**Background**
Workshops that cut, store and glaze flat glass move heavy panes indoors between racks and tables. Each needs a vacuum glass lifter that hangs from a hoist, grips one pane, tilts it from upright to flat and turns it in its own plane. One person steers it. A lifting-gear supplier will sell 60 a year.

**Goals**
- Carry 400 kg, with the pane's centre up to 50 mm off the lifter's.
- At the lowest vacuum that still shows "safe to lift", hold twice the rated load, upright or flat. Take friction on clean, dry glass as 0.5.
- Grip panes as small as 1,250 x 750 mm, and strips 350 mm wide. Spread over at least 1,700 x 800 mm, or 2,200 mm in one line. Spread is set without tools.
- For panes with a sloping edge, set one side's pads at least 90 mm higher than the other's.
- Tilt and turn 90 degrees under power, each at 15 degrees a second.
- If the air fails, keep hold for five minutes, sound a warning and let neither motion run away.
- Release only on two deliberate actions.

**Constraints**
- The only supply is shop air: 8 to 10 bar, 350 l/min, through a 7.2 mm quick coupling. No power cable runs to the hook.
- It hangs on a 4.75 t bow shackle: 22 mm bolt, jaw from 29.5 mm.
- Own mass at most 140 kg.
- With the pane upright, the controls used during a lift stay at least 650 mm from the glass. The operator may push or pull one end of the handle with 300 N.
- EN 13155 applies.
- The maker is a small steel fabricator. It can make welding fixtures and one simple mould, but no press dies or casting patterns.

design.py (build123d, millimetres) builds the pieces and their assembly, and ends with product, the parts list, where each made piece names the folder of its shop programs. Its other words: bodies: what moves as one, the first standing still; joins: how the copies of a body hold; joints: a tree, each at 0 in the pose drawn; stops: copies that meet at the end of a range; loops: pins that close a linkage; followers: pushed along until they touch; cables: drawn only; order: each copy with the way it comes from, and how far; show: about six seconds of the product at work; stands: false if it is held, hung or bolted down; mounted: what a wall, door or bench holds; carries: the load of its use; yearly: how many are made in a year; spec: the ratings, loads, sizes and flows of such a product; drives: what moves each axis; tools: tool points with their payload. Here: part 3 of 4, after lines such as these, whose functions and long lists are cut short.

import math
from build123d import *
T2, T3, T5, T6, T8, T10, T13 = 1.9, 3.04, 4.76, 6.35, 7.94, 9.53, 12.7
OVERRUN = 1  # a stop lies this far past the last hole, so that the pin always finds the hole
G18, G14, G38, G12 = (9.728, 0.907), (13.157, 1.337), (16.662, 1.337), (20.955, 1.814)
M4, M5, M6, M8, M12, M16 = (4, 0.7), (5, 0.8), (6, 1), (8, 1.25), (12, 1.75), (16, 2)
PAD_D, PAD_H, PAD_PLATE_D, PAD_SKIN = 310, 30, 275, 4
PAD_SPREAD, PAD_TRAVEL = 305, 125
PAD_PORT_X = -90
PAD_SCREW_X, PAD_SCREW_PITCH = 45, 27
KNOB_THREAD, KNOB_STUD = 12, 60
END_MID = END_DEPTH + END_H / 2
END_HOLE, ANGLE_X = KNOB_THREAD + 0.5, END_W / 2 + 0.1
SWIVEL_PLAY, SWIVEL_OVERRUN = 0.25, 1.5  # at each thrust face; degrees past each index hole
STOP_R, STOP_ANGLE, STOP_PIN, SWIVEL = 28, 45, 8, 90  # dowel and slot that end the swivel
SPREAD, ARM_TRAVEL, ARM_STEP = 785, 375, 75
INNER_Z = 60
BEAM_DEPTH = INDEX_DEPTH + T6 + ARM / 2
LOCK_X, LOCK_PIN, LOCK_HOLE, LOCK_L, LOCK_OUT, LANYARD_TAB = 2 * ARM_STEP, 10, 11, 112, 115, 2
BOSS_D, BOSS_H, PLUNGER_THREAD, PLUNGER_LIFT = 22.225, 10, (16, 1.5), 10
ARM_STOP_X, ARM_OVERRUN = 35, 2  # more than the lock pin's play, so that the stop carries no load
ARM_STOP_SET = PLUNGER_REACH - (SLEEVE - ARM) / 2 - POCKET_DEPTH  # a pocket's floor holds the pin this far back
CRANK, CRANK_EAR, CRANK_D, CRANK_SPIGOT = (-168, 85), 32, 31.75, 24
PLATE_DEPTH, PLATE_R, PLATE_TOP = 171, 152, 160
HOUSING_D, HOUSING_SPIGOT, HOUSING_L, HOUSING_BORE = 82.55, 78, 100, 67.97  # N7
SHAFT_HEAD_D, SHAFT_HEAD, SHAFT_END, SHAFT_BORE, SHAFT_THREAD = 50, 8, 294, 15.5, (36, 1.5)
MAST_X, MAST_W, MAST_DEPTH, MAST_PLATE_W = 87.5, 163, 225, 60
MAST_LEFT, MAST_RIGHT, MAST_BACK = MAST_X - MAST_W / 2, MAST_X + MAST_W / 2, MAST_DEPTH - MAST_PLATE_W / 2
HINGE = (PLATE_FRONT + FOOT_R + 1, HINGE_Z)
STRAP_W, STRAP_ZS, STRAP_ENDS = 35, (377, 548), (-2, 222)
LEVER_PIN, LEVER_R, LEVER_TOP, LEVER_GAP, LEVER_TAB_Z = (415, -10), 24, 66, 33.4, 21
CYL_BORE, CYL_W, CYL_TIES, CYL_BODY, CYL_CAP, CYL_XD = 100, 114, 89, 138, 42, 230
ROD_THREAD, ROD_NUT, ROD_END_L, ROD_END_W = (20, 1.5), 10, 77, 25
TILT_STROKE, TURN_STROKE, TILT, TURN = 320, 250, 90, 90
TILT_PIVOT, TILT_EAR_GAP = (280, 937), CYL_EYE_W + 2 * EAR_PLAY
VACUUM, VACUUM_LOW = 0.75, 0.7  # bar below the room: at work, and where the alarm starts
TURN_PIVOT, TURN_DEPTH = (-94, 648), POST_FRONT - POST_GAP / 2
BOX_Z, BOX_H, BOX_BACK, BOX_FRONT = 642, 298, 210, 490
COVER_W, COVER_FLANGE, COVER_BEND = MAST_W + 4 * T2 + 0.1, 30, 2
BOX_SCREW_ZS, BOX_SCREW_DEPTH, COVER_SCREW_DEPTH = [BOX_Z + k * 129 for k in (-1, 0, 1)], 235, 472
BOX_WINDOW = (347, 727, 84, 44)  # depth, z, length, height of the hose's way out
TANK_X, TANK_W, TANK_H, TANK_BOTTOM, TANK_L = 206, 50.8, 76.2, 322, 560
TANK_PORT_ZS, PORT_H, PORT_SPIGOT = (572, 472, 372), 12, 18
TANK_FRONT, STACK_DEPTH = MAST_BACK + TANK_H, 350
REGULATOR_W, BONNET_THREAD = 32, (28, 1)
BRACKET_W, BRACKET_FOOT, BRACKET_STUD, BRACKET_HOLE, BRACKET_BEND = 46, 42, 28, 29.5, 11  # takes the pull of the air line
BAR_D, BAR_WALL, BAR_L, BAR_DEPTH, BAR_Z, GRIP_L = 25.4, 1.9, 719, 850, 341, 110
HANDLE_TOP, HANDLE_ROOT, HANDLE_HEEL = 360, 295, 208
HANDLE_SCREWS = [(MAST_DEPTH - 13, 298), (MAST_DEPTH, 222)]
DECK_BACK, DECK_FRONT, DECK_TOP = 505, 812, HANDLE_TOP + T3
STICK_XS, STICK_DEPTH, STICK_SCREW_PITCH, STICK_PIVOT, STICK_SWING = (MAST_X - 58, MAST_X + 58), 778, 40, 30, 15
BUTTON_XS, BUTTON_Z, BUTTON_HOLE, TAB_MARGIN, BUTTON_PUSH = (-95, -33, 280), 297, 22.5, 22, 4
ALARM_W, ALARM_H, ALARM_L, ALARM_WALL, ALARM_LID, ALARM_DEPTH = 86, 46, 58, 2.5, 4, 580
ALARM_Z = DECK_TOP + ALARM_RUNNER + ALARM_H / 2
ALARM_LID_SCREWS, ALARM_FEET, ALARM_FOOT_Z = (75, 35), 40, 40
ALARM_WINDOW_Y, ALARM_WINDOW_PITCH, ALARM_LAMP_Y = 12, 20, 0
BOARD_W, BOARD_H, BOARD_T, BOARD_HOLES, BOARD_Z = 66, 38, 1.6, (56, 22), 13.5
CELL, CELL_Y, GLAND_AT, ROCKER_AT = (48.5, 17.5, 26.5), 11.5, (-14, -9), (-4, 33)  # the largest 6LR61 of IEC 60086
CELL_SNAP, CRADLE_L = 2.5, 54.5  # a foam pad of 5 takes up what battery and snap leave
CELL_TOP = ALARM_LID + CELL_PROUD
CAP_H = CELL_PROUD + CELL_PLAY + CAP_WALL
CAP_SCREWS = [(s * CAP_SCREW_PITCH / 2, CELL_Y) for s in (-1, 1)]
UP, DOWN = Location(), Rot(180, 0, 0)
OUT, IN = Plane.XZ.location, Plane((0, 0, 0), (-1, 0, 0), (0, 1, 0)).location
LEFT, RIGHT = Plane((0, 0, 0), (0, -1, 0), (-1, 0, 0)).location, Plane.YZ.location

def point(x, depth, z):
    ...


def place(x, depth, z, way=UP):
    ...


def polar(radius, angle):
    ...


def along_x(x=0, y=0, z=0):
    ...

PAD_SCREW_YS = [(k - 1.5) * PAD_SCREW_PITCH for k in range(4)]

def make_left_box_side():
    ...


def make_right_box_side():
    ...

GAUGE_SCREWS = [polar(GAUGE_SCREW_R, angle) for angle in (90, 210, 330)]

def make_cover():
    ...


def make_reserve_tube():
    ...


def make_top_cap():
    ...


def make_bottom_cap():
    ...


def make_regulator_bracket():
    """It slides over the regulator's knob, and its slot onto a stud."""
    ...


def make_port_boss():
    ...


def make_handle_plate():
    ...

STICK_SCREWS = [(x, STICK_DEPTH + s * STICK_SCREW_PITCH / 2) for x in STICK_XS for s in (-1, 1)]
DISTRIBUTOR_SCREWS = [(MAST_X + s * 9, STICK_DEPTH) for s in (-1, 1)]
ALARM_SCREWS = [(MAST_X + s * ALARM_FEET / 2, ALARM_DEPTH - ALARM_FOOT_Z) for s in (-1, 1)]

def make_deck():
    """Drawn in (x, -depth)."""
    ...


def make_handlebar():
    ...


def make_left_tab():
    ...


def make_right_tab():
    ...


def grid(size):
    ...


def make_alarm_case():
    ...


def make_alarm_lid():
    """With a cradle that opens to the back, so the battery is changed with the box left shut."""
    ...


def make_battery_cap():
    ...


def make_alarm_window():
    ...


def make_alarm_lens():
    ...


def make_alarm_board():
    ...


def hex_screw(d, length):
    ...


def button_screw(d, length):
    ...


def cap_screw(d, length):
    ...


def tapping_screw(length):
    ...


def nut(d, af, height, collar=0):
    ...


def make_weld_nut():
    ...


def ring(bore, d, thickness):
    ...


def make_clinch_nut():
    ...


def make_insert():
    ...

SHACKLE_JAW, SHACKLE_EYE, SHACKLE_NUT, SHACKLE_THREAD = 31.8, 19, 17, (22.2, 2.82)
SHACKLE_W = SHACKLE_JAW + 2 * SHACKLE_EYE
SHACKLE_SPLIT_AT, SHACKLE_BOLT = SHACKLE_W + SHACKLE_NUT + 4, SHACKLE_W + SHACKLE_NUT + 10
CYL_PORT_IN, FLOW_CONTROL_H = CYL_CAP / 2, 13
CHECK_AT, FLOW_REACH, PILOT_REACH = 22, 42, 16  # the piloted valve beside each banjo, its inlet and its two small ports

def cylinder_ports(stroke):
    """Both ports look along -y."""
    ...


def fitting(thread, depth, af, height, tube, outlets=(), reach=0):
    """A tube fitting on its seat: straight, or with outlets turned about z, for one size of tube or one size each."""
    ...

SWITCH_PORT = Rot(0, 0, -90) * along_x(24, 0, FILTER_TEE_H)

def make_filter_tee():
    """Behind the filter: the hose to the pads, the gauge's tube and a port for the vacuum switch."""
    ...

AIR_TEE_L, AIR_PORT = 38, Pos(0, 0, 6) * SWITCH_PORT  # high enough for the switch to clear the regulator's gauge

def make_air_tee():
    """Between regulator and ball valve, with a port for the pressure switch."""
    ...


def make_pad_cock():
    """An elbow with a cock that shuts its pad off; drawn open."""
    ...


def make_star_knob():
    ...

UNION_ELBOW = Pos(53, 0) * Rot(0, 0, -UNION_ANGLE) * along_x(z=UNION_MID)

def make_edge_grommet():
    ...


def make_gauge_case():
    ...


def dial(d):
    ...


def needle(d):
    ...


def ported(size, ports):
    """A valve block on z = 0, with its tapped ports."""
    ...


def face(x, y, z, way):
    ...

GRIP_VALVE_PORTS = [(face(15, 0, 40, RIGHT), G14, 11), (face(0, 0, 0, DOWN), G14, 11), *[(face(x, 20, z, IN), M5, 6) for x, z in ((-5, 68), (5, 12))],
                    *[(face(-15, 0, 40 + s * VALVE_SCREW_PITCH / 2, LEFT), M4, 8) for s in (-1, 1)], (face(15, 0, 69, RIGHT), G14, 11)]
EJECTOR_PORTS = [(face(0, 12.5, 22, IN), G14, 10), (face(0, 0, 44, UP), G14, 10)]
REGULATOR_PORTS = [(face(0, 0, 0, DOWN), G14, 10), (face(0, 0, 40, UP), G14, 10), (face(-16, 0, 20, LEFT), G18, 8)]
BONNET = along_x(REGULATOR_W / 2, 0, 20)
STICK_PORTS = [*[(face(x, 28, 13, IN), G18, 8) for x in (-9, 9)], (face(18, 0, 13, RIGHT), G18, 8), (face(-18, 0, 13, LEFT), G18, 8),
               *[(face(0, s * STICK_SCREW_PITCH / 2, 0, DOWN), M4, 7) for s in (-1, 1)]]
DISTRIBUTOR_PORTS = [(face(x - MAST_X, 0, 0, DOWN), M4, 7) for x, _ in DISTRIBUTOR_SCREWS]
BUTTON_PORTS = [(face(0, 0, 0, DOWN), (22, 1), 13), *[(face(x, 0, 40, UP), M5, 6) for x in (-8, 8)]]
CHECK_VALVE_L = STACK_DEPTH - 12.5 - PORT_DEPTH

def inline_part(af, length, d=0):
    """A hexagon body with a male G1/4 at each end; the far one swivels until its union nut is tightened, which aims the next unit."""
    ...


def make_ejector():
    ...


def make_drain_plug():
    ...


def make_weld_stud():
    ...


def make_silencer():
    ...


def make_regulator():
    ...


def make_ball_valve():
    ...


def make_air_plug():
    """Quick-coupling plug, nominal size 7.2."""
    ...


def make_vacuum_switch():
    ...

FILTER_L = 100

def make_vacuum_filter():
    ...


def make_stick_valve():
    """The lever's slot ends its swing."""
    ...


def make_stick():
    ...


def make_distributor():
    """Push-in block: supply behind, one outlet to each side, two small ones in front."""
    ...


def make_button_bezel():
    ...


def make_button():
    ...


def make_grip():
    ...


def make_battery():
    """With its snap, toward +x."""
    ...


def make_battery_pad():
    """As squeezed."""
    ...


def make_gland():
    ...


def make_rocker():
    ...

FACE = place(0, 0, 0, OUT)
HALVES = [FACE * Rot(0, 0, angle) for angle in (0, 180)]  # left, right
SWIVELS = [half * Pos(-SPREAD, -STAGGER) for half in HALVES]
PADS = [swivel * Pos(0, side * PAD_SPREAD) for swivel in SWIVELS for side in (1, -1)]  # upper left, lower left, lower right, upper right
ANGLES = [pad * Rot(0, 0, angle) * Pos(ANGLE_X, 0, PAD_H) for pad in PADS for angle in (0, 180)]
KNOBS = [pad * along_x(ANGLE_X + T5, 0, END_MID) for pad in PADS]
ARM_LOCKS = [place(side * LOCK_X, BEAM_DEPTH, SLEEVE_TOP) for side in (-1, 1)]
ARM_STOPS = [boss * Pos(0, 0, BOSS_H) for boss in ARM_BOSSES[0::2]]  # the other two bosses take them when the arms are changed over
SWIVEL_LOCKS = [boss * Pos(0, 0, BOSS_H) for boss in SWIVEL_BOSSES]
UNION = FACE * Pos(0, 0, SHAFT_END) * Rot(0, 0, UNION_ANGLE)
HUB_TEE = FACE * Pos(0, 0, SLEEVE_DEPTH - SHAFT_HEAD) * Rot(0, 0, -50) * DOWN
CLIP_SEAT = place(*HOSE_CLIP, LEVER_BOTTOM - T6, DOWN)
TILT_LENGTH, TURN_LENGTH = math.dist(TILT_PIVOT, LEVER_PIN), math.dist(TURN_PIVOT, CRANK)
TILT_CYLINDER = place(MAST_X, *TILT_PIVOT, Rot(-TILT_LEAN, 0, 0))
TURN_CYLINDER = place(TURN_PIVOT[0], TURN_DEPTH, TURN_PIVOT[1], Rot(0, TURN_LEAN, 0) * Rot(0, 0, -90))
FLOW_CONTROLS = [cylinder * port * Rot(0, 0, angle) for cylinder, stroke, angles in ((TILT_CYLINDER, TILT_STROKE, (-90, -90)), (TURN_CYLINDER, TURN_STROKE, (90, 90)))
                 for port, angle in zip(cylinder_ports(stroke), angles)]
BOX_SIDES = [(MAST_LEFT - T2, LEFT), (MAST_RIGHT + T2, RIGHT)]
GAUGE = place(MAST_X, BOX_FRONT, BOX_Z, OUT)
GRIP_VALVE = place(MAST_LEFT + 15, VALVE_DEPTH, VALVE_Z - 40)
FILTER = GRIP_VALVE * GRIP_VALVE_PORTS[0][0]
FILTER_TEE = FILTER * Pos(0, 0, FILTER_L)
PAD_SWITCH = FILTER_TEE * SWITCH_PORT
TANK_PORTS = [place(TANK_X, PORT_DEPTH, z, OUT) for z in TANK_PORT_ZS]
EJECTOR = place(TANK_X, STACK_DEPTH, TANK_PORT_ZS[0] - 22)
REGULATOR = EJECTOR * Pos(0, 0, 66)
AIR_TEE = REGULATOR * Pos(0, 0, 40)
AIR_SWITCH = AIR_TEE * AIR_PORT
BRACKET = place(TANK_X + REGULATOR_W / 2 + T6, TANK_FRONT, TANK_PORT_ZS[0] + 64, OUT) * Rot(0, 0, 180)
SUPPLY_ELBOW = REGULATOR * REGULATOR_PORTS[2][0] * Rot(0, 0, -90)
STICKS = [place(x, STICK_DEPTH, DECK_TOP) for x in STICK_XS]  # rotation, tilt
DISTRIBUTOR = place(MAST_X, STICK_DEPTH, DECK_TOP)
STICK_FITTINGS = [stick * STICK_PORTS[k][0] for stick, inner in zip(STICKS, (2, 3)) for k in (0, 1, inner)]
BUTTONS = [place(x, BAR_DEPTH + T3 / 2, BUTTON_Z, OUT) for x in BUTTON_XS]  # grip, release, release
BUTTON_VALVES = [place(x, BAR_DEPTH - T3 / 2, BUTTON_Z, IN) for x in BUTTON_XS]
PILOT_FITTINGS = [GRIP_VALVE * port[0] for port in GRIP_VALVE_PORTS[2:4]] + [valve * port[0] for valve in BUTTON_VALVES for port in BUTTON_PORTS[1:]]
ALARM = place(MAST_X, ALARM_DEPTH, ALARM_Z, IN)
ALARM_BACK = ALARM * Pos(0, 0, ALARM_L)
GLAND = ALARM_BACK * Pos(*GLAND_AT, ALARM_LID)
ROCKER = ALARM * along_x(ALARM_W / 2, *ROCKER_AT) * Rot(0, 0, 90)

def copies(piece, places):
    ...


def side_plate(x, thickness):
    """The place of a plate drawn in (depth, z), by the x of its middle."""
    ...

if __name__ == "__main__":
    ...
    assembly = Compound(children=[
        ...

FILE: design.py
        *copies(hex_screw(6, 12), [angle * Pos(PAD_SCREW_X - ANGLE_X, y, T5) for angle in ANGLES for y in PAD_SCREW_YS]),  # Pad screw
        *copies(make_weld_nut(), [angle * along_x(T5, 0, END_MID - PAD_H) for angle in ANGLES[1::2]]),  # Weld nut
        *copies(make_star_knob(), KNOBS),  # Star knob
        *copies(fitting(G14, 9, 17, 16, (8, 12), [90, -90], 32), [pad * Pos(PAD_PORT_X, 0, PAD_H) for pad in PADS[0::2]]),  # Pad tee
        *copies(make_pad_cock(), [pad * Pos(PAD_PORT_X, 0, PAD_H) for pad in PADS[1::2]]),  # Pad cock

        side_plate(MAST_LEFT - T2 / 2, T2) * make_left_box_side(),  # Left box side-1
        side_plate(MAST_RIGHT + T2 / 2, T2) * make_right_box_side(),  # Right box side-1
        side_plate(MAST_RIGHT + T2 / 2, T2) * Pos(*BOX_WINDOW[:2]) * make_edge_grommet(),  # Edge grommet-1
        *copies(button_screw(5, 10), [place(x, BOX_SCREW_DEPTH, z, way) for x, way in BOX_SIDES for z in BOX_SCREW_ZS]),  # Box screw
        *copies(make_clinch_nut(), [place(x, COVER_SCREW_DEPTH, z, way) * Pos(0, 0, -T2) * DOWN for x, way in BOX_SIDES for z in BOX_SCREW_ZS]),  # Clinch nut
        place(MAST_X, BOX_FRONT, BOX_Z, IN) * make_cover(),  # Cover-1
        *copies(button_screw(5, 8), [place(MAST_X + s * COVER_W / 2, COVER_SCREW_DEPTH, z, way) for s, way in ((-1, LEFT), (1, RIGHT)) for z in BOX_SCREW_ZS]),  # Cover screw
        GAUGE * make_gauge_case(),  # Gauge case-1
        GAUGE * Pos(0, 0, 3) * dial(59),  # Gauge dial-1
        GAUGE * Pos(0, 0, 4) * Rot(0, 0, -45) * needle(59),  # Gauge needle-1
        *copies(button_screw(4, 10), [GAUGE * Pos(*centre, 1.5) for centre in GAUGE_SCREWS]),  # Gauge screw
        *copies(nut(4, 7, 3.2, 1.8), [GAUGE * Pos(*centre, -T2) * DOWN for centre in GAUGE_SCREWS]),  # Gauge nut
        GRIP_VALVE * ported((30, 40, 80), GRIP_VALVE_PORTS),  # Grip valve-1
        *copies(button_screw(4, 8), [GRIP_VALVE * port[0] * Pos(0, 0, T2) for port in GRIP_VALVE_PORTS[4:6]]),  # Valve screw
        FILTER * make_vacuum_filter(),  # Vacuum filter-1
        FILTER_TEE * make_filter_tee(),  # Filter tee-1
        *copies(fitting(G14, 10, 17, 24, 12), [GRIP_VALVE * GRIP_VALVE_PORTS[1][0], TANK_PORTS[2]]),  # Hose tail
        *copies(fitting(M5, 4, 9, 15, 4), PILOT_FITTINGS),  # Pilot fitting

        place(TANK_X, MAST_BACK + TANK_H / 2, 0, OUT) * Rot(0, 0, 90) * make_reserve_tube(),  # Reserve tube-1
        place(TANK_X, MAST_BACK + TANK_H / 2, TANK_BOTTOM + TANK_L) * make_top_cap(),  # Top cap-1
        place(TANK_X, MAST_BACK + TANK_H / 2, TANK_BOTTOM - T8) * make_bottom_cap(),  # Bottom cap-1
        place(TANK_X, MAST_BACK + TANK_H / 2, TANK_BOTTOM - T8, DOWN) * make_drain_plug(),  # Drain plug-1
        *copies(make_port_boss(), [port * Pos(0, 0, -PORT_H) for port in TANK_PORTS]),  # Port boss
        *copies(make_weld_stud(), studs := [*[place(TANK_X, MAST_BACK, z, IN) for z in STRAP_ZS], BRACKET * Pos(BRACKET_STUD, 0)]),  # Weld stud
        *copies(ring(8.4, 16, 1.6), [stud * Pos(0, 0, T6) for stud in studs]),  # Stud washer
        *copies(nut(8, 13, 6.8, 2.4), [stud * Pos(0, 0, T6 + 1.6) for stud in studs]),  # Stud nut
        TANK_PORTS[0] * inline_part(19, CHECK_VALVE_L, 23),  # Check valve-1
        *copies(make_vacuum_switch(), [TANK_PORTS[1], PAD_SWITCH]),  # Vacuum switch
        EJECTOR * make_ejector(),  # Ejector-1
        *copies(make_silencer(), [EJECTOR * Pos(0, 0, -35) * DOWN, GRIP_VALVE * GRIP_VALVE_PORTS[6][0]]),  # Silencer
        EJECTOR * Pos(0, 0, 44) * inline_part(19, 22),  # Air strainer-1
        REGULATOR * make_regulator(),  # Regulator-1
        BRACKET * make_regulator_bracket(),  # Regulator bracket-1
        REGULATOR * BONNET * Pos(0, 0, T6) * nut(BONNET_THREAD[0], 34, 5),  # Panel nut-1
        REGULATOR * face(0, -42, 20, OUT) * dial(37),  # Regulator dial-1
        REGULATOR * face(0, -43, 20, OUT) * Rot(0, 0, 45) * needle(37),  # Regulator needle-1
        SUPPLY_ELBOW * fitting(G18, 6, 13, 11, 6, [0], 30),  # Supply elbow-1
        AIR_TEE * make_air_tee(),  # Air tee-1
        AIR_SWITCH * make_vacuum_switch(),  # Pressure switch-1
        AIR_TEE * Pos(0, 0, AIR_TEE_L) * make_ball_valve(),  # Ball valve-1
        AIR_TEE * Pos(0, 0, AIR_TEE_L + 48) * make_air_plug(),  # Air plug-1

        *copies(make_handle_plate(), [side_plate(x, T5) for x in (MAST_LEFT - T5 / 2, MAST_RIGHT + T5 / 2)]),  # Handle plate
        place(0, 0, HANDLE_TOP) * make_deck(),  # Deck-1
        place(MAST_X, BAR_DEPTH, BAR_Z, RIGHT) * make_handlebar(),  # Handlebar-1
        FACE * Pos(0, 0, BAR_DEPTH - T3 / 2) * make_left_tab(),  # Left tab-1
        FACE * Pos(0, 0, BAR_DEPTH - T3 / 2) * make_right_tab(),  # Right tab-1
        *copies(button_screw(8, 14), [place(x, *centre, way) for x, way in ((MAST_LEFT - T5, LEFT), (MAST_RIGHT + T5, RIGHT)) for centre in HANDLE_SCREWS]),  # Handle screw
        *copies(make_grip(), [place(MAST_X, BAR_DEPTH, BAR_Z, way) * Pos(0, 0, BAR_L / 2 + 4 - GRIP_L) for way in (LEFT, RIGHT)]),  # Grip
        *copies(make_stick_valve(), STICKS),  # Lever valve
        *copies(make_stick(), [stick * Pos(0, 0, STICK_PIVOT) for stick in STICKS]),  # Joystick
        *copies(fitting(G18, 6, 13, 15, 6), STICK_FITTINGS),  # Tube fitting
        *copies(fitting(G18, 6, 14, 24, 6), [stick * STICK_PORTS[k][0] for stick, k in zip(STICKS, (3, 2))]),  # Exhaust throttle
        DISTRIBUTOR * make_distributor(),  # Distributor-1
        *copies(cap_screw(4, 8), [place(x, depth, HANDLE_TOP, DOWN) for x, depth in STICK_SCREWS + DISTRIBUTOR_SCREWS]),  # Deck screw
        *copies(make_button_bezel(), BUTTONS),  # Button bezel
        BUTTONS[0] * make_button(),  # Grip button-1
        *copies(make_button(), BUTTONS[1:]),  # Release button
        *copies(ported((30, 34, 40), BUTTON_PORTS), BUTTON_VALVES),  # Button valve

        ALARM * make_alarm_case(),  # Alarm case-1
        ALARM_BACK * make_alarm_lid(),  # Alarm lid-1
        ALARM * Pos(0, ALARM_WINDOW_Y, ALARM_WALL) * make_alarm_window(),  # Alarm window-1
        ALARM * Pos(0, ALARM_LAMP_Y) * make_alarm_lens(),  # Alarm lens-1
        place(MAST_X, ALARM_DEPTH - BOARD_Z - BOARD_T, ALARM_Z, OUT) * make_alarm_board(),  # Alarm board-1
        *copies(tapping_screw(9.5), [ALARM * Pos(*centre, BOARD_Z + BOARD_T) for centre in grid(BOARD_HOLES)]),  # Board screw

        *copies(tapping_screw(13), [ALARM_BACK * Pos(*centre, ALARM_LID) for centre in grid(ALARM_LID_SCREWS)]),  # Lid screw
        *copies(tapping_screw(9.5), [place(x, depth, HANDLE_TOP, DOWN) for x, depth in ALARM_SCREWS]),  # Alarm screw
        ALARM_BACK * Pos(CRADLE_L / 2, CELL_Y, CELL_TOP) * make_battery(),  # Battery-1
        ALARM_BACK * Pos(-CRADLE_L / 2, CELL_Y, CELL_TOP) * make_battery_pad(),  # Battery pad-1
        ALARM_BACK * Pos(0, 0, ALARM_LID) * make_battery_cap(),  # Battery cap-1
        *copies(make_insert(), [ALARM_BACK * Pos(*centre, ALARM_LID) for centre in CAP_SCREWS]),  # Cap insert
        *copies(button_screw(3, 12), [ALARM_BACK * Pos(*centre, ALARM_LID + CAP_H) for centre in CAP_SCREWS]),  # Cap screw
        GLAND * make_gland(),  # Gland-1
        ALARM_BACK * Pos(*GLAND_AT) * DOWN * nut(12, 15, 3),  # Gland nut-1
        ROCKER * make_rocker(),  # Rocker switch-1
    ])


# The product


def n(name, *numbers):
    return [f"{name}-{k}" for k in numbers or (1,)]


def each(name, last, first=1):
    return n(name, *range(first, last + 1))


def ones(*names):
    return [f"{name}-1" for name in names]


def spot(frame, x=0, y=0, z=0):
    return (frame * Pos(x, y, z)).position


def axis(frame):
    return Plane(frame).z_dir


def made(name, material="structural steel S355", finish="zinc steel", **more):
    return {name: {"folder": name.lower().replace(" ", "_"), "material": material, "finish": finish, **more}}


def bought(name, what, finish=None, material=None, grams=None, *threads, **more):
    said = {"bought": what, "finish": finish, "material": material, "grams": grams, "threads": list(threads), **more}
    return {name: {key: value for key, value in said.items() if value}}


def male(thread, z0, z1):
    return {"male": True, "d": thread[0], "pitch": thread[1], "from": [0, 0, z0], "to": [0, 0, z1]}


def female(thread, z0, z1, at=UP):
    return {"male": False, "d": thread[0], "pitch": thread[1], "from": spot(at, z=z0), "to": spot(at, z=z1)}


def tapped(ports):
    return [female(thread, 0, -depth, seat) for seat, thread, depth in ports]


MILD, ALLOY, BRIGHT, NICKEL, BLACK, RED = "mild steel S235", "alloy steel 42CrMo4", "zinc steel", "nickel", "black plastic", "#c4161c plastic"
TILT_UNIT, TURN_UNIT = [f"air cylinder ISO 15552 {CYL_BORE} x {stroke}, cushioned, with rear eye" for stroke in (TILT_STROKE, TURN_STROKE)]
INDEX_PLUNGER = "spring index plunger M16x1.5 with 8 mm pin, long"
TAPER_BEARING, ROTARY_UNION = "taper roller bearing 32008 X, 40 x 68 x 19", "rotary union for vacuum G3/8"
STICK_UNIT, BUTTON_UNIT = "lever valve 4/3 G1/8, 10 bar, vented centre, spring centred", "push button 22 mm with spring return"
GAUGE_UNIT, REGULATOR_UNIT, SHACKLE = "vacuum gauge 63 mm with three-hole flange", "manifold air regulator G1/4 0 to 8 bar with gauge", "bow shackle 4.75 t with bolt and nut"
# Screws in tapped metal are bought ready coated: with adhesive where they stay in, with a polyamide patch where they come out for service.
ADHESIVE_LOCK, PATCH_LOCK = "with thread lock coating DIN 267-27", "with thread lock patch DIN 267-28"

PIECES = {}
for entry in [
    *[made(name) for name in (
        "Left mast plate", "Right mast plate", "Lug plate", "Lug spacer", "Head tube", "Cylinder ear", "Strap", "Hub plate", "Hub housing", "Hinge ear", "Lever",
        "Lever web", "Post front", "Post back", "Post rib", "Post web", "Upper foot", "Lower foot", "Post gusset", "Carrier disc", "Inner sleeve", "Outer sleeve",
        "Cross rib", "Radial rib", "Plunger boss", "Hub boss", "Crank pin", "Arm tube", "Tilt stop", "Pin keeper", "Cross tube", "Pin sleeve", "Index plate", "End arm", "Swivel disc",
        "Handle plate", "Regulator bracket")],
    *[made(name, MILD) for name in (
        "Lever spacer", "Eye spacer", "Union arm", "Post clip", "Post stay", "Pad angle", "Nut angle", "Guide stud", "Left box side", "Right box side", "Reserve tube", "Top cap", "Bottom cap", "Port boss",
        "Deck", "Handlebar", "Left tab", "Right tab")],
    *[made(name, ALLOY) for name in ("Hinge pin", "Lever pin", "Swivel pin", "Tilt pin", "Post pin", "Hub shaft", "Hub collar")],
    made("Bearing spacer", MILD, "steel"),
    made("Bush", "phosphor bronze", "bronze"),
    made("Pad plate", "aluminium 6061-T6", "aluminium"),
    made("Pad seal", "rubber NBR", "black rubber"),
    made("Cover", MILD, "#e0a800 paint"),
    made("Alarm case", "PA12", "white plastic"),
    made("Alarm lid", "PA12", "white plastic"),
    made("Alarm window", "acrylic", "#2a2a2e plastic"),
    made("Alarm lens", "acrylic", RED),
    made("Alarm board", "FR4", "green plastic"),
    made("Battery cap", "PA12", "white plastic"),
    bought("Shackle bow", SHACKLE, BRIGHT, "steel", 740),
    bought("Shackle pin", SHACKLE, "#b01c28 paint", "steel", 380, male(SHACKLE_THREAD, -SHACKLE_W, -SHACKLE_BOLT)),
    bought("Shackle nut", SHACKLE, "#b01c28 paint", "steel", 70, female(SHACKLE_THREAD, 0, SHACKLE_NUT)),
    bought("Bearing cup", TAPER_BEARING, "steel", "steel", 100),
    bought("Bearing cone", TAPER_BEARING, "steel", "steel", 180),
    bought("Hinge bush", "flanged plain bearing, steel-backed PTFE, ISO 3547 20 x 23 x 11.5", "steel", "steel", 12),
    bought("Pin washer", "pin washer DIN 1440 - 16", BRIGHT, "steel", 10),
    bought("Guide washer", "washer DIN 1441 - 13", BRIGHT, "steel", 8),
    bought("Tab washer", "tab washer with inner key for M36", BRIGHT, "steel", 16),
    bought("Lip seal", "radial shaft seal 48 x 68 x 7", "black rubber", "rubber NBR", 20),
    bought("Hub nut", "thin self-locking nut M36x1.5", BRIGHT, "steel", 170, female(SHAFT_THREAD, 0, 14)),
    bought("Tilt cylinder", TILT_UNIT, "aluminium", "aluminium", 5600, *[female(G12, 0, -14, port) for port in cylinder_ports(TILT_STROKE)]),
    bought("Tilt rod", TILT_UNIT, "chrome", "steel", 2300, male(ROD_THREAD, 0, -40)),
    bought("Rotation cylinder", TURN_UNIT, "aluminium", "aluminium", 5100, *[female(G12, 0, -14, port) for port in cylinder_ports(TURN_STROKE)]),
    bought("Rotation rod", TURN_UNIT, "chrome", "steel", 2000, male(ROD_THREAD, 0, -40)),
    bought("Rod end", "rod end ISO 8139 M20x1.5", BRIGHT, "steel", 400, female(ROD_THREAD, ROD_END_L, ROD_END_L - 34)),
    bought("Flow control", "banjo flow control with pilot-operated non-return valve G1/2, for 6 mm tube", NICKEL, "brass", 150, male(G12, 0, -10)),
    bought("Circlip", "circlip DIN 471 - 20", "blackened steel", "spring steel", 2, flexible=True),
    bought("Bore circlip", "circlip DIN 472 - 68", "blackened steel", "spring steel", 19, flexible=True),
    bought("Edge grommet", "oval edge grommet 84 x 44", "black rubber", "rubber EPDM", 8),
    bought("Hose clip", "P-clip 12 mm, rubber lined", "blackened steel", "steel", 8),
    bought("Union stem", ROTARY_UNION, NICKEL, "brass", 70, male(G38, 0, -11)),
    bought("Union block", ROTARY_UNION, "aluminium", "aluminium", 180),
    bought("Hub tee", "tee G3/8 for 8 mm tube", NICKEL, "brass", 70, male(G38, 0, -11)),
    bought("Arm lock pin", "ball-lock pin 10 x 102 with push button", "stainless steel", "stainless steel", 95),
    bought("Lanyard tab", "tab for two wire lanyards", "stainless steel", "stainless steel", 5),
    *[bought(name, INDEX_PLUNGER, BRIGHT, "steel", 45, male(PLUNGER_THREAD, 0, 1 - BOSS_H)) for name in ("Swivel plunger", "Arm stop plunger")],
    *[bought(name, INDEX_PLUNGER, BLACK, "steel", 32) for name in ("Swivel plunger pin", "Arm stop pin")],
    bought("Swivel nut", "thin castle nut DIN 979 M16", BRIGHT, "steel", 24, female(M16, 0, 7)),
    bought("Split pin", "split pin ISO 1234 4 x 32", BRIGHT, "steel", 3, set=True),
    bought("Weld nut", "weld nut DIN 929 M12", BRIGHT, "steel", 16, female(M12, 0, 10)),
    bought("Star knob", "star knob 46 with steel stud M12x60", BLACK, "steel", 85, male(M12, 0, -KNOB_STUD)),
    bought("Pad tee", "reducing tee G1/4: push-in for 8 mm tube, tail for 12 mm hose", NICKEL, "brass", 55, male(G14, 0, -9)),
    bought("Pad cock", "hose elbow G1/4 with shut-off cock", "brass", "brass", 90, male(G14, 0, -9)),
    bought("Gauge case", GAUGE_UNIT, "stainless steel", "stainless steel", 170),
    bought("Gauge dial", GAUGE_UNIT, "white paint", "aluminium", 7),
    bought("Gauge needle", GAUGE_UNIT, "black paint", "aluminium", 0.3),
    bought("Grip valve", "vacuum valve 3/2 G1/4, bistable, two air pilots", "aluminium", "aluminium", 260, *tapped(GRIP_VALVE_PORTS)),
    bought("Vacuum filter", "in-line vacuum filter G1/4", "grey plastic", "PA6", 80, male(G14, 0, -9), female(G14, FILTER_L, FILTER_L - 11)),
    bought("Filter tee", "hose cross G1/4 with gauge branch and female port", NICKEL, "brass", 70, male(G14, 0, -10), female(G14, 0, -11, SWITCH_PORT)),
    bought("Hose tail", "hose tail G1/4", NICKEL, "brass", 30, male(G14, 0, -10)),
    bought("Pilot fitting", "push-in fitting M5 for 4 mm tube", NICKEL, "brass", 5, male(M5, 0, -4)),
    bought("Weld stud", "weld stud ISO 13918 M8x18", BRIGHT, "steel", 7, male(M8, 2, 18)),
    bought("Drain plug", "hexagon plug G1/8 with captive seal", NICKEL, "brass", 10, male(G18, 0, -7.5)),
    bought("Check valve", "non-return valve G1/4 with swivel union", NICKEL, "brass", 110, male(G14, 0, -9), male(G14, CHECK_VALVE_L, CHECK_VALVE_L + 9)),
    bought("Vacuum switch", f"vacuum switch G1/4, normally open, opening at {100 * VACUUM_LOW:.0f} kPa of falling vacuum, 0.5 A", BLACK, "brass", 90, male(G14, 0, -9)),
    bought("Pressure switch", "pressure switch G1/4 for 10 bar, normally open, closed by 7.5 bar, opening at 6 bar of falling pressure, 0.5 A", BLACK, "brass", 90, male(G14, 0, -9)),
    bought("Air tee", "tee G1/4 with one male and two female ends", NICKEL, "brass", 110, male(G14, 0, -9), female(G14, AIR_TEE_L, AIR_TEE_L - 11), female(G14, 0, -11, AIR_PORT)),
    bought("Ejector", "vacuum ejector G1/4, 100 l/min at 6 bar, to -85 kPa", "aluminium", "aluminium", 90, *tapped(EJECTOR_PORTS), female(G14, -35, -25)),
    bought("Silencer", "silencer G1/4", "#1f62b4 plastic", "HDPE", 8, male(G14, 0, -9)),
    bought("Air strainer", "in-line air strainer G1/4 with swivel union", "brass", "brass", 50, male(G14, 0, -9), male(G14, 22, 31)),
    bought("Regulator", REGULATOR_UNIT, BLACK, "PA6-GF30", 190, *tapped(REGULATOR_PORTS),
           {**female(BONNET_THREAD, 0, 12, BONNET), "male": True}),
    bought("Panel nut", "panel nut M28x1", BLACK, "aluminium", 5, female(BONNET_THREAD, 0, 5)),
    bought("Regulator dial", REGULATOR_UNIT, "#d8e2ea paint", "aluminium", 3),
    bought("Regulator needle", REGULATOR_UNIT, "black paint", "aluminium", 0.1),
    bought("Supply elbow", "push-in elbow G1/8 with non-return valve, for 6 mm tube", NICKEL, "brass", 20, male(G18, 0, -6)),
    bought("Ball valve", "mini ball valve G1/4", NICKEL, "brass", 90, male(G14, 0, -9), female(G14, 48, 38)),
    bought("Air plug", "quick-coupling plug G1/4", NICKEL, "brass", 25, male(G14, 0, -9)),
    bought("Grip", "handle grip for 25.4 mm bar", "black rubber", "rubber", 45),
    bought("Lever valve", STICK_UNIT, BLACK, "aluminium", 190, *tapped(STICK_PORTS)),
    bought("Joystick", STICK_UNIT, RED, "steel", 20),
    bought("Tube fitting", "push-in fitting G1/8 for 6 mm tube", NICKEL, "brass", 12, male(G18, 0, -6)),
    bought("Exhaust throttle", "exhaust throttle G1/8", NICKEL, "brass", 25, male(G18, 0, -6)),
    bought("Distributor", "push-in distributor block, five ways", "aluminium", "aluminium", 55, *tapped(DISTRIBUTOR_PORTS)),
    bought("Button bezel", BUTTON_UNIT, "chrome", "zinc", 35, male(BUTTON_PORTS[0][1], 0, -15)),
    bought("Grip button", BUTTON_UNIT, "#2f74a0 plastic", "PA6", 5),
    bought("Release button", BUTTON_UNIT, RED, "PA6", 5),
    bought("Button valve", "poppet valve 3/2 M5 for a 22 mm button", "dark grey plastic", "acetal", 45, *tapped(BUTTON_PORTS)),
    bought("Battery", "9 V block battery 6LR61 with snap lead", BLACK, "steel", 46),
    bought("Battery pad", "self-adhesive foam pad 20 x 15 x 5", "dark grey plastic", "foam", 0.1),
    bought("Gland nut", "gland lock nut M12x1.5", "grey plastic", "PA6", 0.3, female((12, 1.5), 0, 3)),
    bought("Post pin washer", "large washer ISO 7093 - 8", BRIGHT, "steel", 6),
    bought("Cap insert", "INSERT M3x4"),
    bought("Gland", "GLAND M12"),
    bought("Rocker switch", "SWITCH rocker"),
    *[bought(name, what, BRIGHT) for name, what in {
        "Pin nut": "ISO7040 M16", "Rod nut": "ISO4035 M20x1.5", "Stop dowel": "ISO2338 8x12", "Clinch nut": "CLINCH M5",
        "Gauge screw": "ISO7380 M4x10", "Gauge nut": "ISO10511 M4", "Stud washer": "ISO7089 M8", "Stud nut": "ISO7040 M8",
        "Board screw": "TAPPING 2.9x9.5", "Lid screw": "TAPPING 2.9x13", "Alarm screw": "TAPPING 2.9x9.5", "Cap screw": "ISO7380 M3x12"}.items()],
    *[bought(name, f"{what} {ADHESIVE_LOCK}", BRIGHT) for name, what in {
        "Post screw": "ISO4762 M8x16", "Clip screw": "ISO7380 M4x12", "Stay screw": "ISO4017 M6x16", "Post pin screw": "ISO4017 M8x16",
        "Pad screw": "ISO4017 M6x12", "Guide screw": "ISO4762 M6x20", "Handle screw": "ISO7380 M8x14", "Valve screw": "ISO7380 M4x8",
        "Deck screw": "ISO4762 M4x8", "Lanyard screw": "ISO7380 M5x6"}.items()],
    *[bought(name, f"{what} {PATCH_LOCK}", BRIGHT) for name, what in {
        "Box screw": "ISO7380 M5x10", "Cover screw": "ISO7380 M5x8", "Hose clip screw": "ISO7380 M5x8", "Union arm screw": "ISO7380 M5x10"}.items()],
]:
    PIECES.update(entry)

SIDES = {1: "left", 2: "right"}
# The rotary union's block stays with the head, whose union arm keeps it from turning
BODIES = {
    "mast": ones("Left mast plate"),
    "head": [*ones("Hub plate", "Hub housing", "Lever web", "Lever pin", "Hose clip", "Hose clip screw", "Post front", "Post back", "Post rib", "Post web", "Upper foot",
                   "Lower foot", "Post gusset", "Post pin", "Union block", "Union arm"), *each("Union arm screw", 2),
             *each("Hinge ear", 4), *each("Lever", 2), *each("Tilt stop", 2), *each("Pin keeper", 3), *each("Hinge pin", 2), *each("Lever spacer", 2), *each("Pin washer", 3), *each("Pin nut", 3),
             *each("Bore circlip", 2), *each("Bearing cup", 2), *each("Lip seal", 2), *each("Post screw", 6), *each("Post clip", 2), *each("Clip screw", 8), *each("Post stay", 2),
             *each("Stay screw", 4), *each("Eye spacer", 2), *each("Post pin washer", 2), *each("Post pin screw", 2)],
    "tilt barrel": [*n("Tilt cylinder"), *n("Flow control", 1, 2)],
    "tilt rod": ones("Tilt rod", "Rod end", "Rod nut"),
    "rotation barrel": [*n("Rotation cylinder"), *n("Flow control", 3, 4)],
    "rotation rod": [*n("Rotation rod"), *n("Rod end", 2), *n("Rod nut", 2)],
    "carrier": [*ones("Carrier disc", "Hub boss", "Crank pin", "Hub shaft", "Bearing spacer", "Hub collar", "Tab washer", "Hub nut", "Union stem", "Hub tee",
                      "Lanyard tab", "Lanyard screw"), *n("Pin washer", 4), *n("Pin nut", 4),
                *each("Inner sleeve", 2), *each("Outer sleeve", 2), *each("Cross rib", 2), *each("Radial rib", 2), *each("Bearing cone", 2),
                *each("Plunger boss", 6, 3), *each("Arm stop plunger", 2)],
}
for k, side in SIDES.items():
    BODIES[f"{side} arm"] = [*n("Arm tube", 2 * k - 1, 2 * k), *n("Cross tube", k), *n("Index plate", k), *n("Plunger boss", k),
                             *n("Pin sleeve", k), *n("Swivel plunger", k), *n("Swivel pin", k), *n("Pin washer", 4 + k), *n("Swivel nut", k), *n("Split pin", 1 + k)]
    BODIES[f"{side} end arm"] = [*n("End arm", k), *n("Swivel disc", k), *n("Bush", 2 * k - 1, 2 * k), *n("Stop dowel", k)]
    BODIES[f"{side} arm pin"] = n("Arm lock pin", k)
    BODIES[f"{side} stop pin"] = n("Arm stop pin", k)
    BODIES[f"{side} swivel pin"] = n("Swivel plunger pin", k)
    BODIES[f"{side} joystick"] = n("Joystick", k)
PAD_FITTINGS = ["Pad tee-1", "Pad cock-1", "Pad tee-2", "Pad cock-2"]
for k in range(1, 5):
    BODIES[f"pad {k}"] = [*n("Pad plate", k), *n("Pad seal", k), *n("Guide stud", k), *n("Guide washer", k), *n("Guide screw", k), *n("Pad angle", k), *n("Nut angle", k),
                          *each("Pad screw", 8 * k, 8 * k - 7), *n("Weld nut", k), PAD_FITTINGS[k - 1]]
    BODIES[f"knob {k}"] = n("Star knob", k)
BUTTON_CAPS = {"grip button": "Grip button-1", "left release": "Release button-1", "right release": "Release button-2"}
BODIES.update({name: [cap] for name, cap in BUTTON_CAPS.items()})


def join(how, firsts, seconds):
    return [[a, b, how] for a in firsts for b in seconds]


# Welds are MIG fillets (studs by arc, weld nuts by projection), made before plating.
# Pipe threads are set with their own seals.
MAST_PLATES = ones("Left mast plate", "Right mast plate")
JOINS = [
    *join("weld", n("Head tube"), [*MAST_PLATES, *n("Lug plate"), *each("Cylinder ear", 2)]),
    *join("weld", each("Lug spacer", 2), ones("Left mast plate", "Lug plate")),
    *join("weld", each("Strap", 2), MAST_PLATES),
    *join("weld", n("Hub plate"), [*ones("Hub housing", "Lever web"), *each("Hinge ear", 4), *each("Lever", 2), *each("Tilt stop", 2)]),
    *join("weld", n("Lever web"), each("Lever", 2)),
    *join("weld", n("Post web"), ones("Post front", "Post back", "Upper foot", "Lower foot", "Post gusset")),
    ["Post rib-1", "Post front-1", "weld"], ["Post gusset-1", "Lower foot-1", "weld"],
    *join("weld", n("Carrier disc"), [*ones("Hub boss", "Crank pin"), *each("Inner sleeve", 2), *each("Outer sleeve", 2), *each("Radial rib", 2)]),
    *join("weld", each("Cross rib", 2), each("Inner sleeve", 2)),
    *join("weld", n("Reserve tube"), [*ones("Top cap", "Bottom cap"), *each("Port boss", 3), *each("Weld stud", 3)]),
    *join("weld", each("Handle plate", 2), ones("Deck", "Handlebar")),
    *join("weld", n("Handlebar"), ones("Left tab", "Right tab")),
    *join("press", n("Hub housing"), [*each("Bearing cup", 2), *each("Lip seal", 2)]),
    ["Hub shaft-1", "Hub boss-1", "press"], ["Gauge needle-1", "Gauge case-1", "press"], ["Regulator needle-1", "Regulator-1", "press"],
    ["Pin keeper-1", "Hinge ear-2", "weld"], ["Pin keeper-2", "Hinge ear-4", "weld"], ["Pin keeper-3", "Lever-1", "weld"],
    *join("press", n("Left box side"), each("Clinch nut", 3)),
    *join("press", n("Right box side"), each("Clinch nut", 6, 4)),
    *join("snap", n("Tilt pin"), each("Circlip", 2)),
    *join("snap", n("Hub housing"), each("Bore circlip", 2)),
    *join("glue", n("Handlebar"), each("Grip", 2)),
    *join("glue", n("Alarm case"), ones("Alarm window", "Alarm lens")),
    ["Rocker switch-1", "Alarm case-1", "snap"], ["Edge grommet-1", "Right box side-1", "snap"], ["Battery pad-1", "Alarm lid-1", "glue"],
    *join("press", n("Alarm lid"), each("Cap insert", 2)),
]
for k in SIDES:
    JOINS += [
        [f"Hinge bush-{k}", MAST_PLATES[k - 1], "press"], [f"Bush-{2 * k - 1}", f"Swivel disc-{k}", "press"], [f"Bush-{2 * k}", f"End arm-{k}", "press"],
        *join("press", n("Swivel pin", k), [*n("Pin sleeve", k), *n("Index plate", k)]),
        [f"Stop dowel-{k}", f"Swivel disc-{k}", "press"], [f"Swivel disc-{k}", f"End arm-{k}", "weld"],
        [f"Inner sleeve-{k}", f"Outer sleeve-{k}", "weld"], [f"Radial rib-{k}", f"Cross rib-{k}", "weld"],
        *join("weld", n("Cross tube", k), [*n("Arm tube", 2 * k - 1, 2 * k), *n("Pin sleeve", k), *n("Index plate", k)]),
        [f"Plunger boss-{k}", f"Index plate-{k}", "weld"],
        *join("weld", n("Outer sleeve", 3 - k), n("Plunger boss", 2 * k + 1, 2 * k + 2)),
    ]
for k in range(1, 5):
    JOINS += [[f"Pad seal-{k}", f"Pad plate-{k}", "snap"], [f"Weld nut-{k}", f"Nut angle-{k}", "weld"]]

EAST, WEST, FORE, AFT, ABOVE, BELOW = (1, 0, 0), (-1, 0, 0), (0, -1, 0), (0, 1, 0), (0, 0, 1), (0, 0, -1)


def joint(name, kind, on, moves, at, along, span, **more):
    return {"name": name, "type": kind, "on": on, "moves": moves, "at": at, "axis": along, "range": span, **more}


def turned_about(centre, place, angle):
    x, y = place[0] - centre[0], place[1] - centre[1]
    c, s = polar(1, angle)
    return centre[0] + c * x - s * y, centre[1] + s * x + c * y


TILT_TRAVEL = TILT_LENGTH - math.dist(TILT_PIVOT, turned_about(HINGE, LEVER_PIN, TILT))
TURN_TRAVEL = math.dist(TURN_PIVOT, turned_about((0, 0), CRANK, TURN)) - TURN_LENGTH
KNOB_OUT = 32 * 360  # the screw leaves its nut after seven turns and then pulls straight out
ARM_RANGE, PAD_RANGE, SWIVEL_RANGE = [-ARM_OVERRUN, ARM_TRAVEL + ARM_OVERRUN], [-OVERRUN, PAD_TRAVEL + OVERRUN], [-SWIVEL_OVERRUN, SWIVEL + SWIVEL_OVERRUN]
ARMS_UNLOCKED = {f"{side} arm lock": LOCK_OUT for side in SIDES.values()}
PAD_WAYS = [(spot(SWIVELS[k // 2]) - spot(pad)).normalized() for k, pad in enumerate(PADS)]
JOINTS = [
    joint("tilt", "hinge", "mast", "head", point(MAST_X, *HINGE), WEST, [0, TILT]),
    joint("rotation", "hinge", "head", "carrier", point(0, PLATE_DEPTH + HOUSING_L / 2, 0), FORE, [0, TURN]),
    joint("tilt barrel", "hinge", "mast", "tilt barrel", spot(TILT_CYLINDER), EAST, [-3, 9]),
    joint("tilt stroke", "slide", "tilt barrel", "tilt rod", spot(TILT_CYLINDER, z=-CYL_XD - TILT_STROKE + 30), axis(TILT_CYLINDER), [0, round(TILT_TRAVEL, 1)]),
    joint("rotation barrel", "hinge", "head", "rotation barrel", spot(TURN_CYLINDER), FORE, [-2, 9]),
    joint("rotation stroke", "slide", "rotation barrel", "rotation rod", spot(TURN_CYLINDER, z=-CYL_XD - TURN_STROKE + 30), -axis(TURN_CYLINDER), [0, round(TURN_TRAVEL, 1)]),
]
STOPS = [{"joint": "tilt", "at": 0, "between": ones("Tilt stop", "Left mast plate")}]
for (k, side), half, swivel in zip(SIDES.items(), HALVES, SWIVELS):
    arm_lock, swivel_lock, stick = ARM_LOCKS[k - 1], SWIVEL_LOCKS[k - 1], STICKS[k - 1]
    JOINTS += [
        joint(f"{side} arm lock", "slide", "carrier", f"{side} arm pin", spot(arm_lock), axis(arm_lock), [0, LOCK_OUT], comes_out=True),
        joint(f"{side} arm", "slide", "carrier", f"{side} arm", spot(half, -LOCK_X, INNER_Z, BEAM_DEPTH), Plane(half).x_dir, ARM_RANGE,
              after=ARMS_UNLOCKED, holds_by=[f"Arm lock pin-{k}", f"Arm tube-{3 * k - 2}"]),
        joint(f"{side} arm stop", "slide", "carrier", f"{side} stop pin", spot(ARM_STOPS[k - 1]), AFT, [0, round(PLUNGER_LIFT - ARM_STOP_SET, 1)]),
        joint(f"{side} swivel lock", "slide", f"{side} arm", f"{side} swivel pin", spot(swivel_lock), FORE, [0, PLUNGER_LIFT], holds_by="hand"),
        joint(f"{side} swivel", "hinge", f"{side} arm", f"{side} end arm", spot(swivel, z=END_MID), (AFT, FORE)[k - 1], SWIVEL_RANGE,
              after={f"{side} swivel lock": PLUNGER_LIFT}, holds_by=[f"Swivel plunger pin-{k}", f"Swivel disc-{k}"]),
        joint(f"{side} joystick", "hinge", "mast", f"{side} joystick", spot(stick, z=STICK_PIVOT), EAST, [-STICK_SWING, STICK_SWING], holds_by="hand"),
    ]
    STOPS += [*[{"joint": f"{side} arm", "at": at, "between": [f"Arm stop pin-{k}", f"Arm tube-{2 * k}"]} for at in ARM_RANGE],
              *[{"joint": f"{side} swivel", "at": at, "between": [f"Stop dowel-{k}", f"Index plate-{k}"]} for at in SWIVEL_RANGE]]
for k, (pad, knob) in enumerate(zip(PADS, KNOBS), 1):
    end = (k + 1) // 2
    JOINTS += [
        joint(f"pad {k}", "slide", f"{SIDES[end]} end arm", f"pad {k}", spot(pad, z=END_MID), PAD_WAYS[k - 1], PAD_RANGE,
              after={f"knob {k}": KNOB_OUT}, holds_by=[f"Star knob-{k}", f"Pad angle-{k}"]),  # its screw holds in a hole of the end arm
        joint(f"knob {k}", "screw", f"pad {k}", f"knob {k}", spot(knob), axis(knob), [0, KNOB_OUT], pitch=M12[1], comes_out=True),
    ]
    STOPS += [{"joint": f"pad {k}", "at": at, "between": [f"Guide stud-{k}", f"End arm-{end}"]} for at in PAD_RANGE]
JOINTS += [joint(name, "slide", "mast", name, spot(button), AFT, [0, BUTTON_PUSH], holds_by="hand") for name, button in zip(BUTTON_CAPS, BUTTONS)]


def put(names, way=None, travel=0, **more):
    return {"put": names, **({"from": way, "travel": travel} if way else {}), **more}


def group(name, *steps):
    return {"group": name, "steps": list(steps)}


def both(name, count, first, second, travel, start=1):
    """The first half of a row of copies from one side, the rest from the other."""
    middle = start + count // 2
    return [put(each(name, middle - 1, start), first, travel), put(each(name, start + count - 1, middle), second, travel)]


def opposite(way):
    return tuple(-v for v in way)


ORDER = [
    put(n("Head tube")), put(each("Cylinder ear", 2), FORE, 60), put(n("Right mast plate"), EAST, 30), put(n("Left mast plate"), WEST, 60),
    put(each("Lug spacer", 2), WEST, 30), put(n("Lug plate"), WEST, 30), put(each("Strap", 2), AFT, 30), *both("Hinge bush", 2, WEST, EAST, 20),
    group("head", put(n("Hub plate")), put(n("Hub housing"), FORE, 30), put(each("Hinge ear", 4), FORE, 30), put(each("Lever", 2), FORE, 30),
          put(n("Lever web"), FORE, 160), put(each("Tilt stop", 2), ABOVE, 30), put(each("Pin keeper", 2), EAST, 20), put(n("Pin keeper", 3), WEST, 20),
          *both("Bore circlip", 2, AFT, FORE, 40), *both("Bearing cup", 2, AFT, FORE, 40)),
    put(["@head"], path=[[0, 10, 0], [0, 0, -140]]), put(n("Hinge pin"), EAST, 65), put(n("Hinge pin", 2), EAST, 65),
    *[put(n(name, k), path=[[-out, 0, 0], [0, 0, 90]]) for name, out in (("Pin washer", 26), ("Pin nut", 23)) for k in (1, 2)],
    put(n("Bearing cone"), AFT, 40), put(n("Lip seal"), AFT, 20),
    *[group(f"{side} sleeves", put(n("Inner sleeve", k)), put(n("Outer sleeve", k), way, 30), put(n("Plunger boss", 7 - 2 * k, 8 - 2 * k), AFT, 20))
      for (k, side), way in zip(SIDES.items(), (ABOVE, BELOW))],
    group("carrier", put(n("Carrier disc")), put(n("Hub boss"), AFT, 40), put(n("Crank pin"), FORE, 30), put(each("Radial rib", 2), AFT, 60),
          put(each("Cross rib", 2), AFT, 60), put(["@left sleeves"], AFT, 60), put(["@right sleeves"], AFT, 60), put(n("Hub shaft"), AFT, 200),
          put(n("Hub tee"), AFT, 20), put(n("Lanyard tab"), ABOVE, 10), put(n("Lanyard screw"), ABOVE, 10)),
    put(["@carrier"], AFT, 150), put(n("Bearing spacer"), FORE, 100), put(n("Bearing cone", 2), FORE, 60), put(n("Lip seal", 2), FORE, 40), put(n("Hub collar"), FORE, 40),
    put(n("Tab washer"), FORE, 25), put(n("Hub nut"), FORE, 30),
    put(ones("Union stem", "Union block"), FORE, 20), put(n("Union arm"), path=[[0, -25, 0], [-80, 0, 0]]), put(each("Union arm screw", 2), WEST, 20), put(n("Hose clip"), BELOW, 20), put(n("Hose clip screw"), BELOW, 20),
    *[group(f"{name} cylinder", put(ones(f"{name.title()} cylinder", f"{name.title()} rod")), put(n("Rod nut", k), -axis(frame), 50), put(n("Rod end", k), -axis(frame), 40),
            put(n("Flow control", 2 * k - 1, 2 * k), axis(FLOW_CONTROLS[2 * k - 1]), 20)) for k, name, frame in ((1, "tilt", TILT_CYLINDER), (2, "rotation", TURN_CYLINDER))],
    group("post", put(n("Post web")), put(ones("Upper foot", "Lower foot"), EAST, 30), put(n("Post gusset"), BELOW, 30), put(n("Post back"), WEST, 30),
          put(n("Post front"), FORE, 30), put(n("Post rib"), FORE, 30), put(each("Post clip", 2), EAST, 60), *both("Clip screw", 8, FORE, AFT, 20),
          put(each("Post stay", 2), ABOVE, 40), *both("Stay screw", 4, FORE, AFT, 25), put(["@rotation cylinder"], WEST, 200), put(each("Eye spacer", 2), WEST, 60),
          put(n("Post pin"), FORE, 160), *both("Post pin washer", 2, FORE, AFT, 10), *both("Post pin screw", 2, FORE, AFT, 25)),
    put(["@post"], FORE, 200), put(each("Post screw", 6), FORE, 25), put(n("Pin washer", 4), FORE, 28), put(n("Pin nut", 4), FORE, 25),
    put(["@tilt cylinder"], FORE, 250), put(n("Tilt pin"), EAST, 140), *both("Circlip", 2, WEST, EAST, 8),
    put(each("Lever spacer", 2), FORE, 50), put(n("Lever pin"), WEST, 85), put(n("Pin washer", 3), EAST, 28), put(n("Pin nut", 3), EAST, 25),
    group("alarm lid", put(n("Alarm lid")), put(each("Cap insert", 2), AFT, 10), put(n("Gland"), AFT, 15), put(n("Gland nut"), FORE, 35), put(n("Battery pad"), AFT, 25)),
    group("alarm", put(n("Alarm case")), put(ones("Alarm window", "Alarm lens"), AFT, 65), put(n("Alarm board"), AFT, 60), put(each("Board screw", 4), AFT, 60),
          put(n("Rocker switch"), WEST, 25), put(["@alarm lid"], AFT, 40), put(each("Lid screw", 4), AFT, 15),
          put(n("Battery"), AFT, 25), put(n("Battery cap"), AFT, 15), put(each("Cap screw", 2), AFT, 15)),
    *[group(f"{side} lever valve", put([*n("Lever valve", k), *n("Joystick", k)]), put(n("Tube fitting", 3 * k - 2, 3 * k - 1), AFT, 12),
            put(n("Tube fitting", 3 * k), opposite(way), 12), put(n("Exhaust throttle", k), way, 12)) for (k, side), way in zip(SIDES.items(), (WEST, EAST))],
    group("handle", put(n("Handlebar")), *both("Handle plate", 2, WEST, EAST, 290), put(n("Deck"), ABOVE, 20), put(ones("Left tab", "Right tab"), BELOW, 20),
          *both("Grip", 2, WEST, EAST, 120), *[put([f"Button bezel-{k}", cap], FORE, 25) for k, cap in enumerate(BUTTON_CAPS.values(), 1)],
          put(each("Button valve", 3), AFT, 20), put(each("Pilot fitting", 8, 3), AFT, 10), put(["@left lever valve"], ABOVE, 20), put(["@right lever valve"], ABOVE, 20),
          put(n("Distributor"), ABOVE, 30), put(each("Deck screw", 6), BELOW, 15), put(["@alarm"], ABOVE, 20), put(each("Alarm screw", 2), BELOW, 15)),
    put(["@handle"], FORE, 320), *both("Handle screw", 4, WEST, EAST, 18),
    group("valve", put(n("Grip valve")), put(n("Silencer", 2), EAST, 15), put(n("Vacuum filter"), EAST, 15),
          put(n("Filter tee"), EAST, 15), put(n("Vacuum switch", 2), BELOW, 15), put(n("Hose tail"), BELOW, 15), put(each("Pilot fitting", 2), AFT, 10)),
    group("left side", put(n("Left box side")), put(each("Clinch nut", 3), EAST, 10), put(["@valve"], EAST, 20), put(each("Valve screw", 2), WEST, 12)),
    group("right side", put(n("Right box side")), put(each("Clinch nut", 6, 4), WEST, 10), put(n("Edge grommet"), EAST, 10)),
    put(["@left side"], path=[[-0.5, 0, 0], [0, -300, 0]]), put(["@right side"], EAST, 30), *both("Box screw", 6, WEST, EAST, 14),
    group("cover", put(n("Cover")), put(ones("Gauge case", "Gauge dial", "Gauge needle"), path=[[0, -26, 0], [0, -30, 0]]), put(each("Gauge screw", 3), FORE, 15),
          put(each("Gauge nut", 3), AFT, 15)),
    put(["@cover"], FORE, 60), *both("Cover screw", 6, WEST, EAST, 12),
    group("reserve", put(n("Reserve tube")), put(n("Top cap"), ABOVE, 20), put(n("Bottom cap"), BELOW, 20), put(each("Port boss", 3), FORE, 20), put(each("Weld stud", 2), AFT, 20),
          put(n("Weld stud", 3), FORE, 20), put(n("Drain plug"), BELOW, 15), put(n("Hose tail", 2), FORE, 15), put(n("Vacuum switch"), FORE, 15), put(n("Check valve"), FORE, 15), put(n("Ejector"), FORE, 15),
          put(n("Silencer"), BELOW, 15), put(n("Air strainer"), ABOVE, 15), put(ones("Regulator", "Regulator dial", "Regulator needle"), ABOVE, 15),
          put(n("Supply elbow"), WEST, 12), put(n("Air tee"), ABOVE, 15), put(n("Pressure switch"), FORE, 15), put(n("Ball valve"), ABOVE, 15), put(n("Air plug"), ABOVE, 15), put(n("Regulator bracket"), EAST, 60),
          put(n("Panel nut"), EAST, 50), put(n("Stud washer", 3), FORE, 15), put(n("Stud nut", 3), FORE, 15)),
    put(["@reserve"], path=[[0, -22, 0], [120, 0, 0]]), put(each("Stud washer", 2), AFT, 15), put(each("Stud nut", 2), AFT, 15),
]
for (k, side), out, up in zip(SIDES.items(), (WEST, EAST), (ABOVE, BELOW)):
    ORDER += [
        group(f"{side} end arm", put(n("End arm", k)), put(n("Swivel disc", k), FORE, 20), put(n("Bush", 2 * k - 1), FORE, 15), put(n("Bush", 2 * k), AFT, 15),
              put(n("Stop dowel", k), FORE, 15)),
        group(f"{side} arm", put(n("Cross tube", k)), put(n("Arm tube", 2 * k - 1), up, 20), put(n("Arm tube", 2 * k), opposite(up), 20), put(n("Pin sleeve", k), FORE, 50),
              put(n("Index plate", k), AFT, 20), put(n("Plunger boss", k), FORE, 50), put([f"@{side} end arm"], AFT, 20), put(n("Swivel pin", k), AFT, 150),
              put(n("Pin washer", 4 + k), FORE, 25), put(n("Swivel nut", k), FORE, 20), put(n("Split pin", 1 + k), up, 30),
              put([*n("Swivel plunger", k), *n("Swivel plunger pin", k)], FORE, 30)),
        put([f"@{side} arm"], out, 210), put([*n("Arm stop plunger", k), *n("Arm stop pin", k)], AFT, 30),
    ]
ORDER.append(put(each("Arm lock pin", 2), ABOVE, LOCK_OUT))
for k, knob in enumerate(KNOBS, 1):
    ORDER += [
        group(f"nut angle {k}", put(n("Nut angle", k)), put(n("Weld nut", k), -axis(knob), 50)),
        group(f"pad {k}", put(n("Pad plate", k)), put(n("Pad seal", k), AFT, 25), put(n("Pad angle", k), FORE, 20),
              put([f"@nut angle {k}"], FORE, 20), put(each("Pad screw", 8 * k, 8 * k - 7), FORE, 20), put([PAD_FITTINGS[k - 1]], FORE, 15)),
        put([f"@pad {k}"], AFT, 70), put(n("Guide washer", k), -PAD_WAYS[k - 1], 65),
        *[put(n(name, k), path=[Vector(FORE) * lift, PAD_WAYS[k - 1] * -45]) for name, lift in (("Guide stud", 10), ("Guide screw", 22))],
        put(n("Star knob", k), axis(knob), 70),
    ]
ORDER += [put(n("Shackle bow"), ABOVE, 60), put(n("Shackle pin"), WEST, 105), put(n("Shackle nut"), EAST, 30), put(n("Split pin"), ABOVE, 30)]


def hose(d, finish, *legs):
    """A hose along straight legs, each (body, corner, ...), with its corners rounded."""
    corners = [(body, corner) for body, *places in legs for corner in places]
    ways = [(b[1] - a[1]).normalized() for a, b in zip(corners, corners[1:])]
    through = [[*corners[0], ways[0]]]
    for (body, corner), before, after in zip(corners[1:], ways, ways[1:]):
        reach = 3.5 * d * math.tan(math.radians(before.get_angle(after)) / 2)
        through += [[body, corner - before * reach, before], [body, corner + after * reach, after]] if reach > 2 else [[body, corner, after]]
    return {"d": d, "finish": finish, "through": [*through, [*corners[-1], ways[-1]]]}


def looped(down, up):
    """One tube from two runs, with a free loop hanging between them."""
    return {**down, "through": down["through"] + up["through"]}


def coil(k, start, end, turns, sag):
    start, end, steps = spot(HALVES[k - 1], *start), spot(HALVES[k - 1], *end), 6 * turns
    frame = Plane(start, x_dir=(end - start).cross(Vector(FORE)), z_dir=end - start)

    def on_coil(step):
        t = step / steps
        return frame.from_local_coords((*polar(COIL_R, 60 * step), t * (end - start).length)) + Vector(BELOW) * (4 * sag * t * (1 - t))

    tee, pad, sign = Plane(HUB_TEE), PADS[2 * k - 2], 2 * k - 3
    return {"d": 8, "finish": BLUE, "through": [
        ["carrier", spot(HUB_TEE, 24 * sign, 0, 18), tee.x_dir * sign],
        *[["carrier" if step < steps / 2 else f"{SIDES[k]} arm", on_coil(step), (on_coil(step + 0.1) - on_coil(step - 0.1)).normalized()] for step in range(steps + 1)],
        [f"pad {2 * k - 1}", spot(pad, PAD_PORT_X, 32, PAD_H + 16), -Plane(pad).y_dir]]}


BLUE, GREY, COIL_R = "#1f6fc0 plastic", "#aeb4b8 plastic", 26
LANE = DECK_TOP + 13
TILT_LOOP_Z = 295  # the tilt cylinder's lower tube hangs in a loop, for the barrel's swing
TURN_LOOP_TOP = LANE - 36  # the rotation tubes hang free from here, and the head draws their loop up as it tilts
FLOW_ENDS = [(spot(control, FLOW_REACH, 0, FLOW_CONTROL_H), spot(control, FLOW_REACH + 24, 0, FLOW_CONTROL_H)) for control in FLOW_CONTROLS]
STICK_ENDS = [spot(seat, z=15) for seat in STICK_FITTINGS]
PILOT_ENDS = [(spot(seat, z=15), spot(seat, z=34)) for seat in PILOT_FITTINGS]
UNION_END = spot(UNION * UNION_ELBOW, z=22)
CLIP_EYE = spot(CLIP_SEAT, 0, 16, 8.5)

# Air, 8 bar and 350 l/min, from the plug through the ball valve and the pressure switch's tee to the regulator, which gives the ejector 6 bar. Its through port gives the line's
#   pressure, by a non-return valve and the supply tube, to the distributor on the handle. The thin blue tubes are PA12, for 10 bar and more.
#   Left lever valve: two tubes to the rotation cylinder. Right lever valve: two tubes to the tilt cylinder. Let go, they vent both tubes.
#   On each cylinder port a non-return valve is piloted from the other line: with the lever let go, a tube off or the supply lost, the air stays shut in.
#   Grip button: one pilot of the grip valve. The two release buttons, in series: its other pilot.
# Vacuum: ejector, check valve, reserve with its switch, grip valve, filter, gauge and the pads' switch, rotary union, hollow shaft, coiled hoses, pads.
# Alarm, 9 V from the battery, 3 mA at rest and under 100 while it sounds, through the rocker switch to J1 and the board's fuse. All three switches lie in series on J2, the leads of the pads' switch and the pressure switch
#   looped through the cap of the reserve's. Green means all closed and a good battery; lost air, low vacuum, a broken lead or a weak battery sounds the buzzer.
#   J1 is a JST PH and J2 a JST XH, so neither takes the other's lead. The battery's leads have slack to follow it out through the lid.
CABLES = [
    hose(6, BLUE, ("mast", spot(SUPPLY_ELBOW, 30, 0, 11), point(TANK_X - 27, STACK_DEPTH, LANE + 16), point(160, 620, LANE + 16), point(MAST_X, 670, LANE + 16),
                   point(MAST_X, 730, LANE), spot(DISTRIBUTOR, 0, 18, 13))),
    hose(6, BLUE, ("mast", spot(DISTRIBUTOR, -19, 0, 13), STICK_ENDS[2])),
    hose(6, BLUE, ("mast", spot(DISTRIBUTOR, 19, 0, 13), STICK_ENDS[5])),
    hose(6, BLUE, ("mast", STICK_ENDS[3], *[point(STICK_XS[1] - 9, depth, z) for depth, z in ((478, LANE), (478, TILT_LOOP_Z), (420, TILT_LOOP_Z))]),
         ("tilt barrel", FLOW_ENDS[1][1], FLOW_ENDS[1][0])),
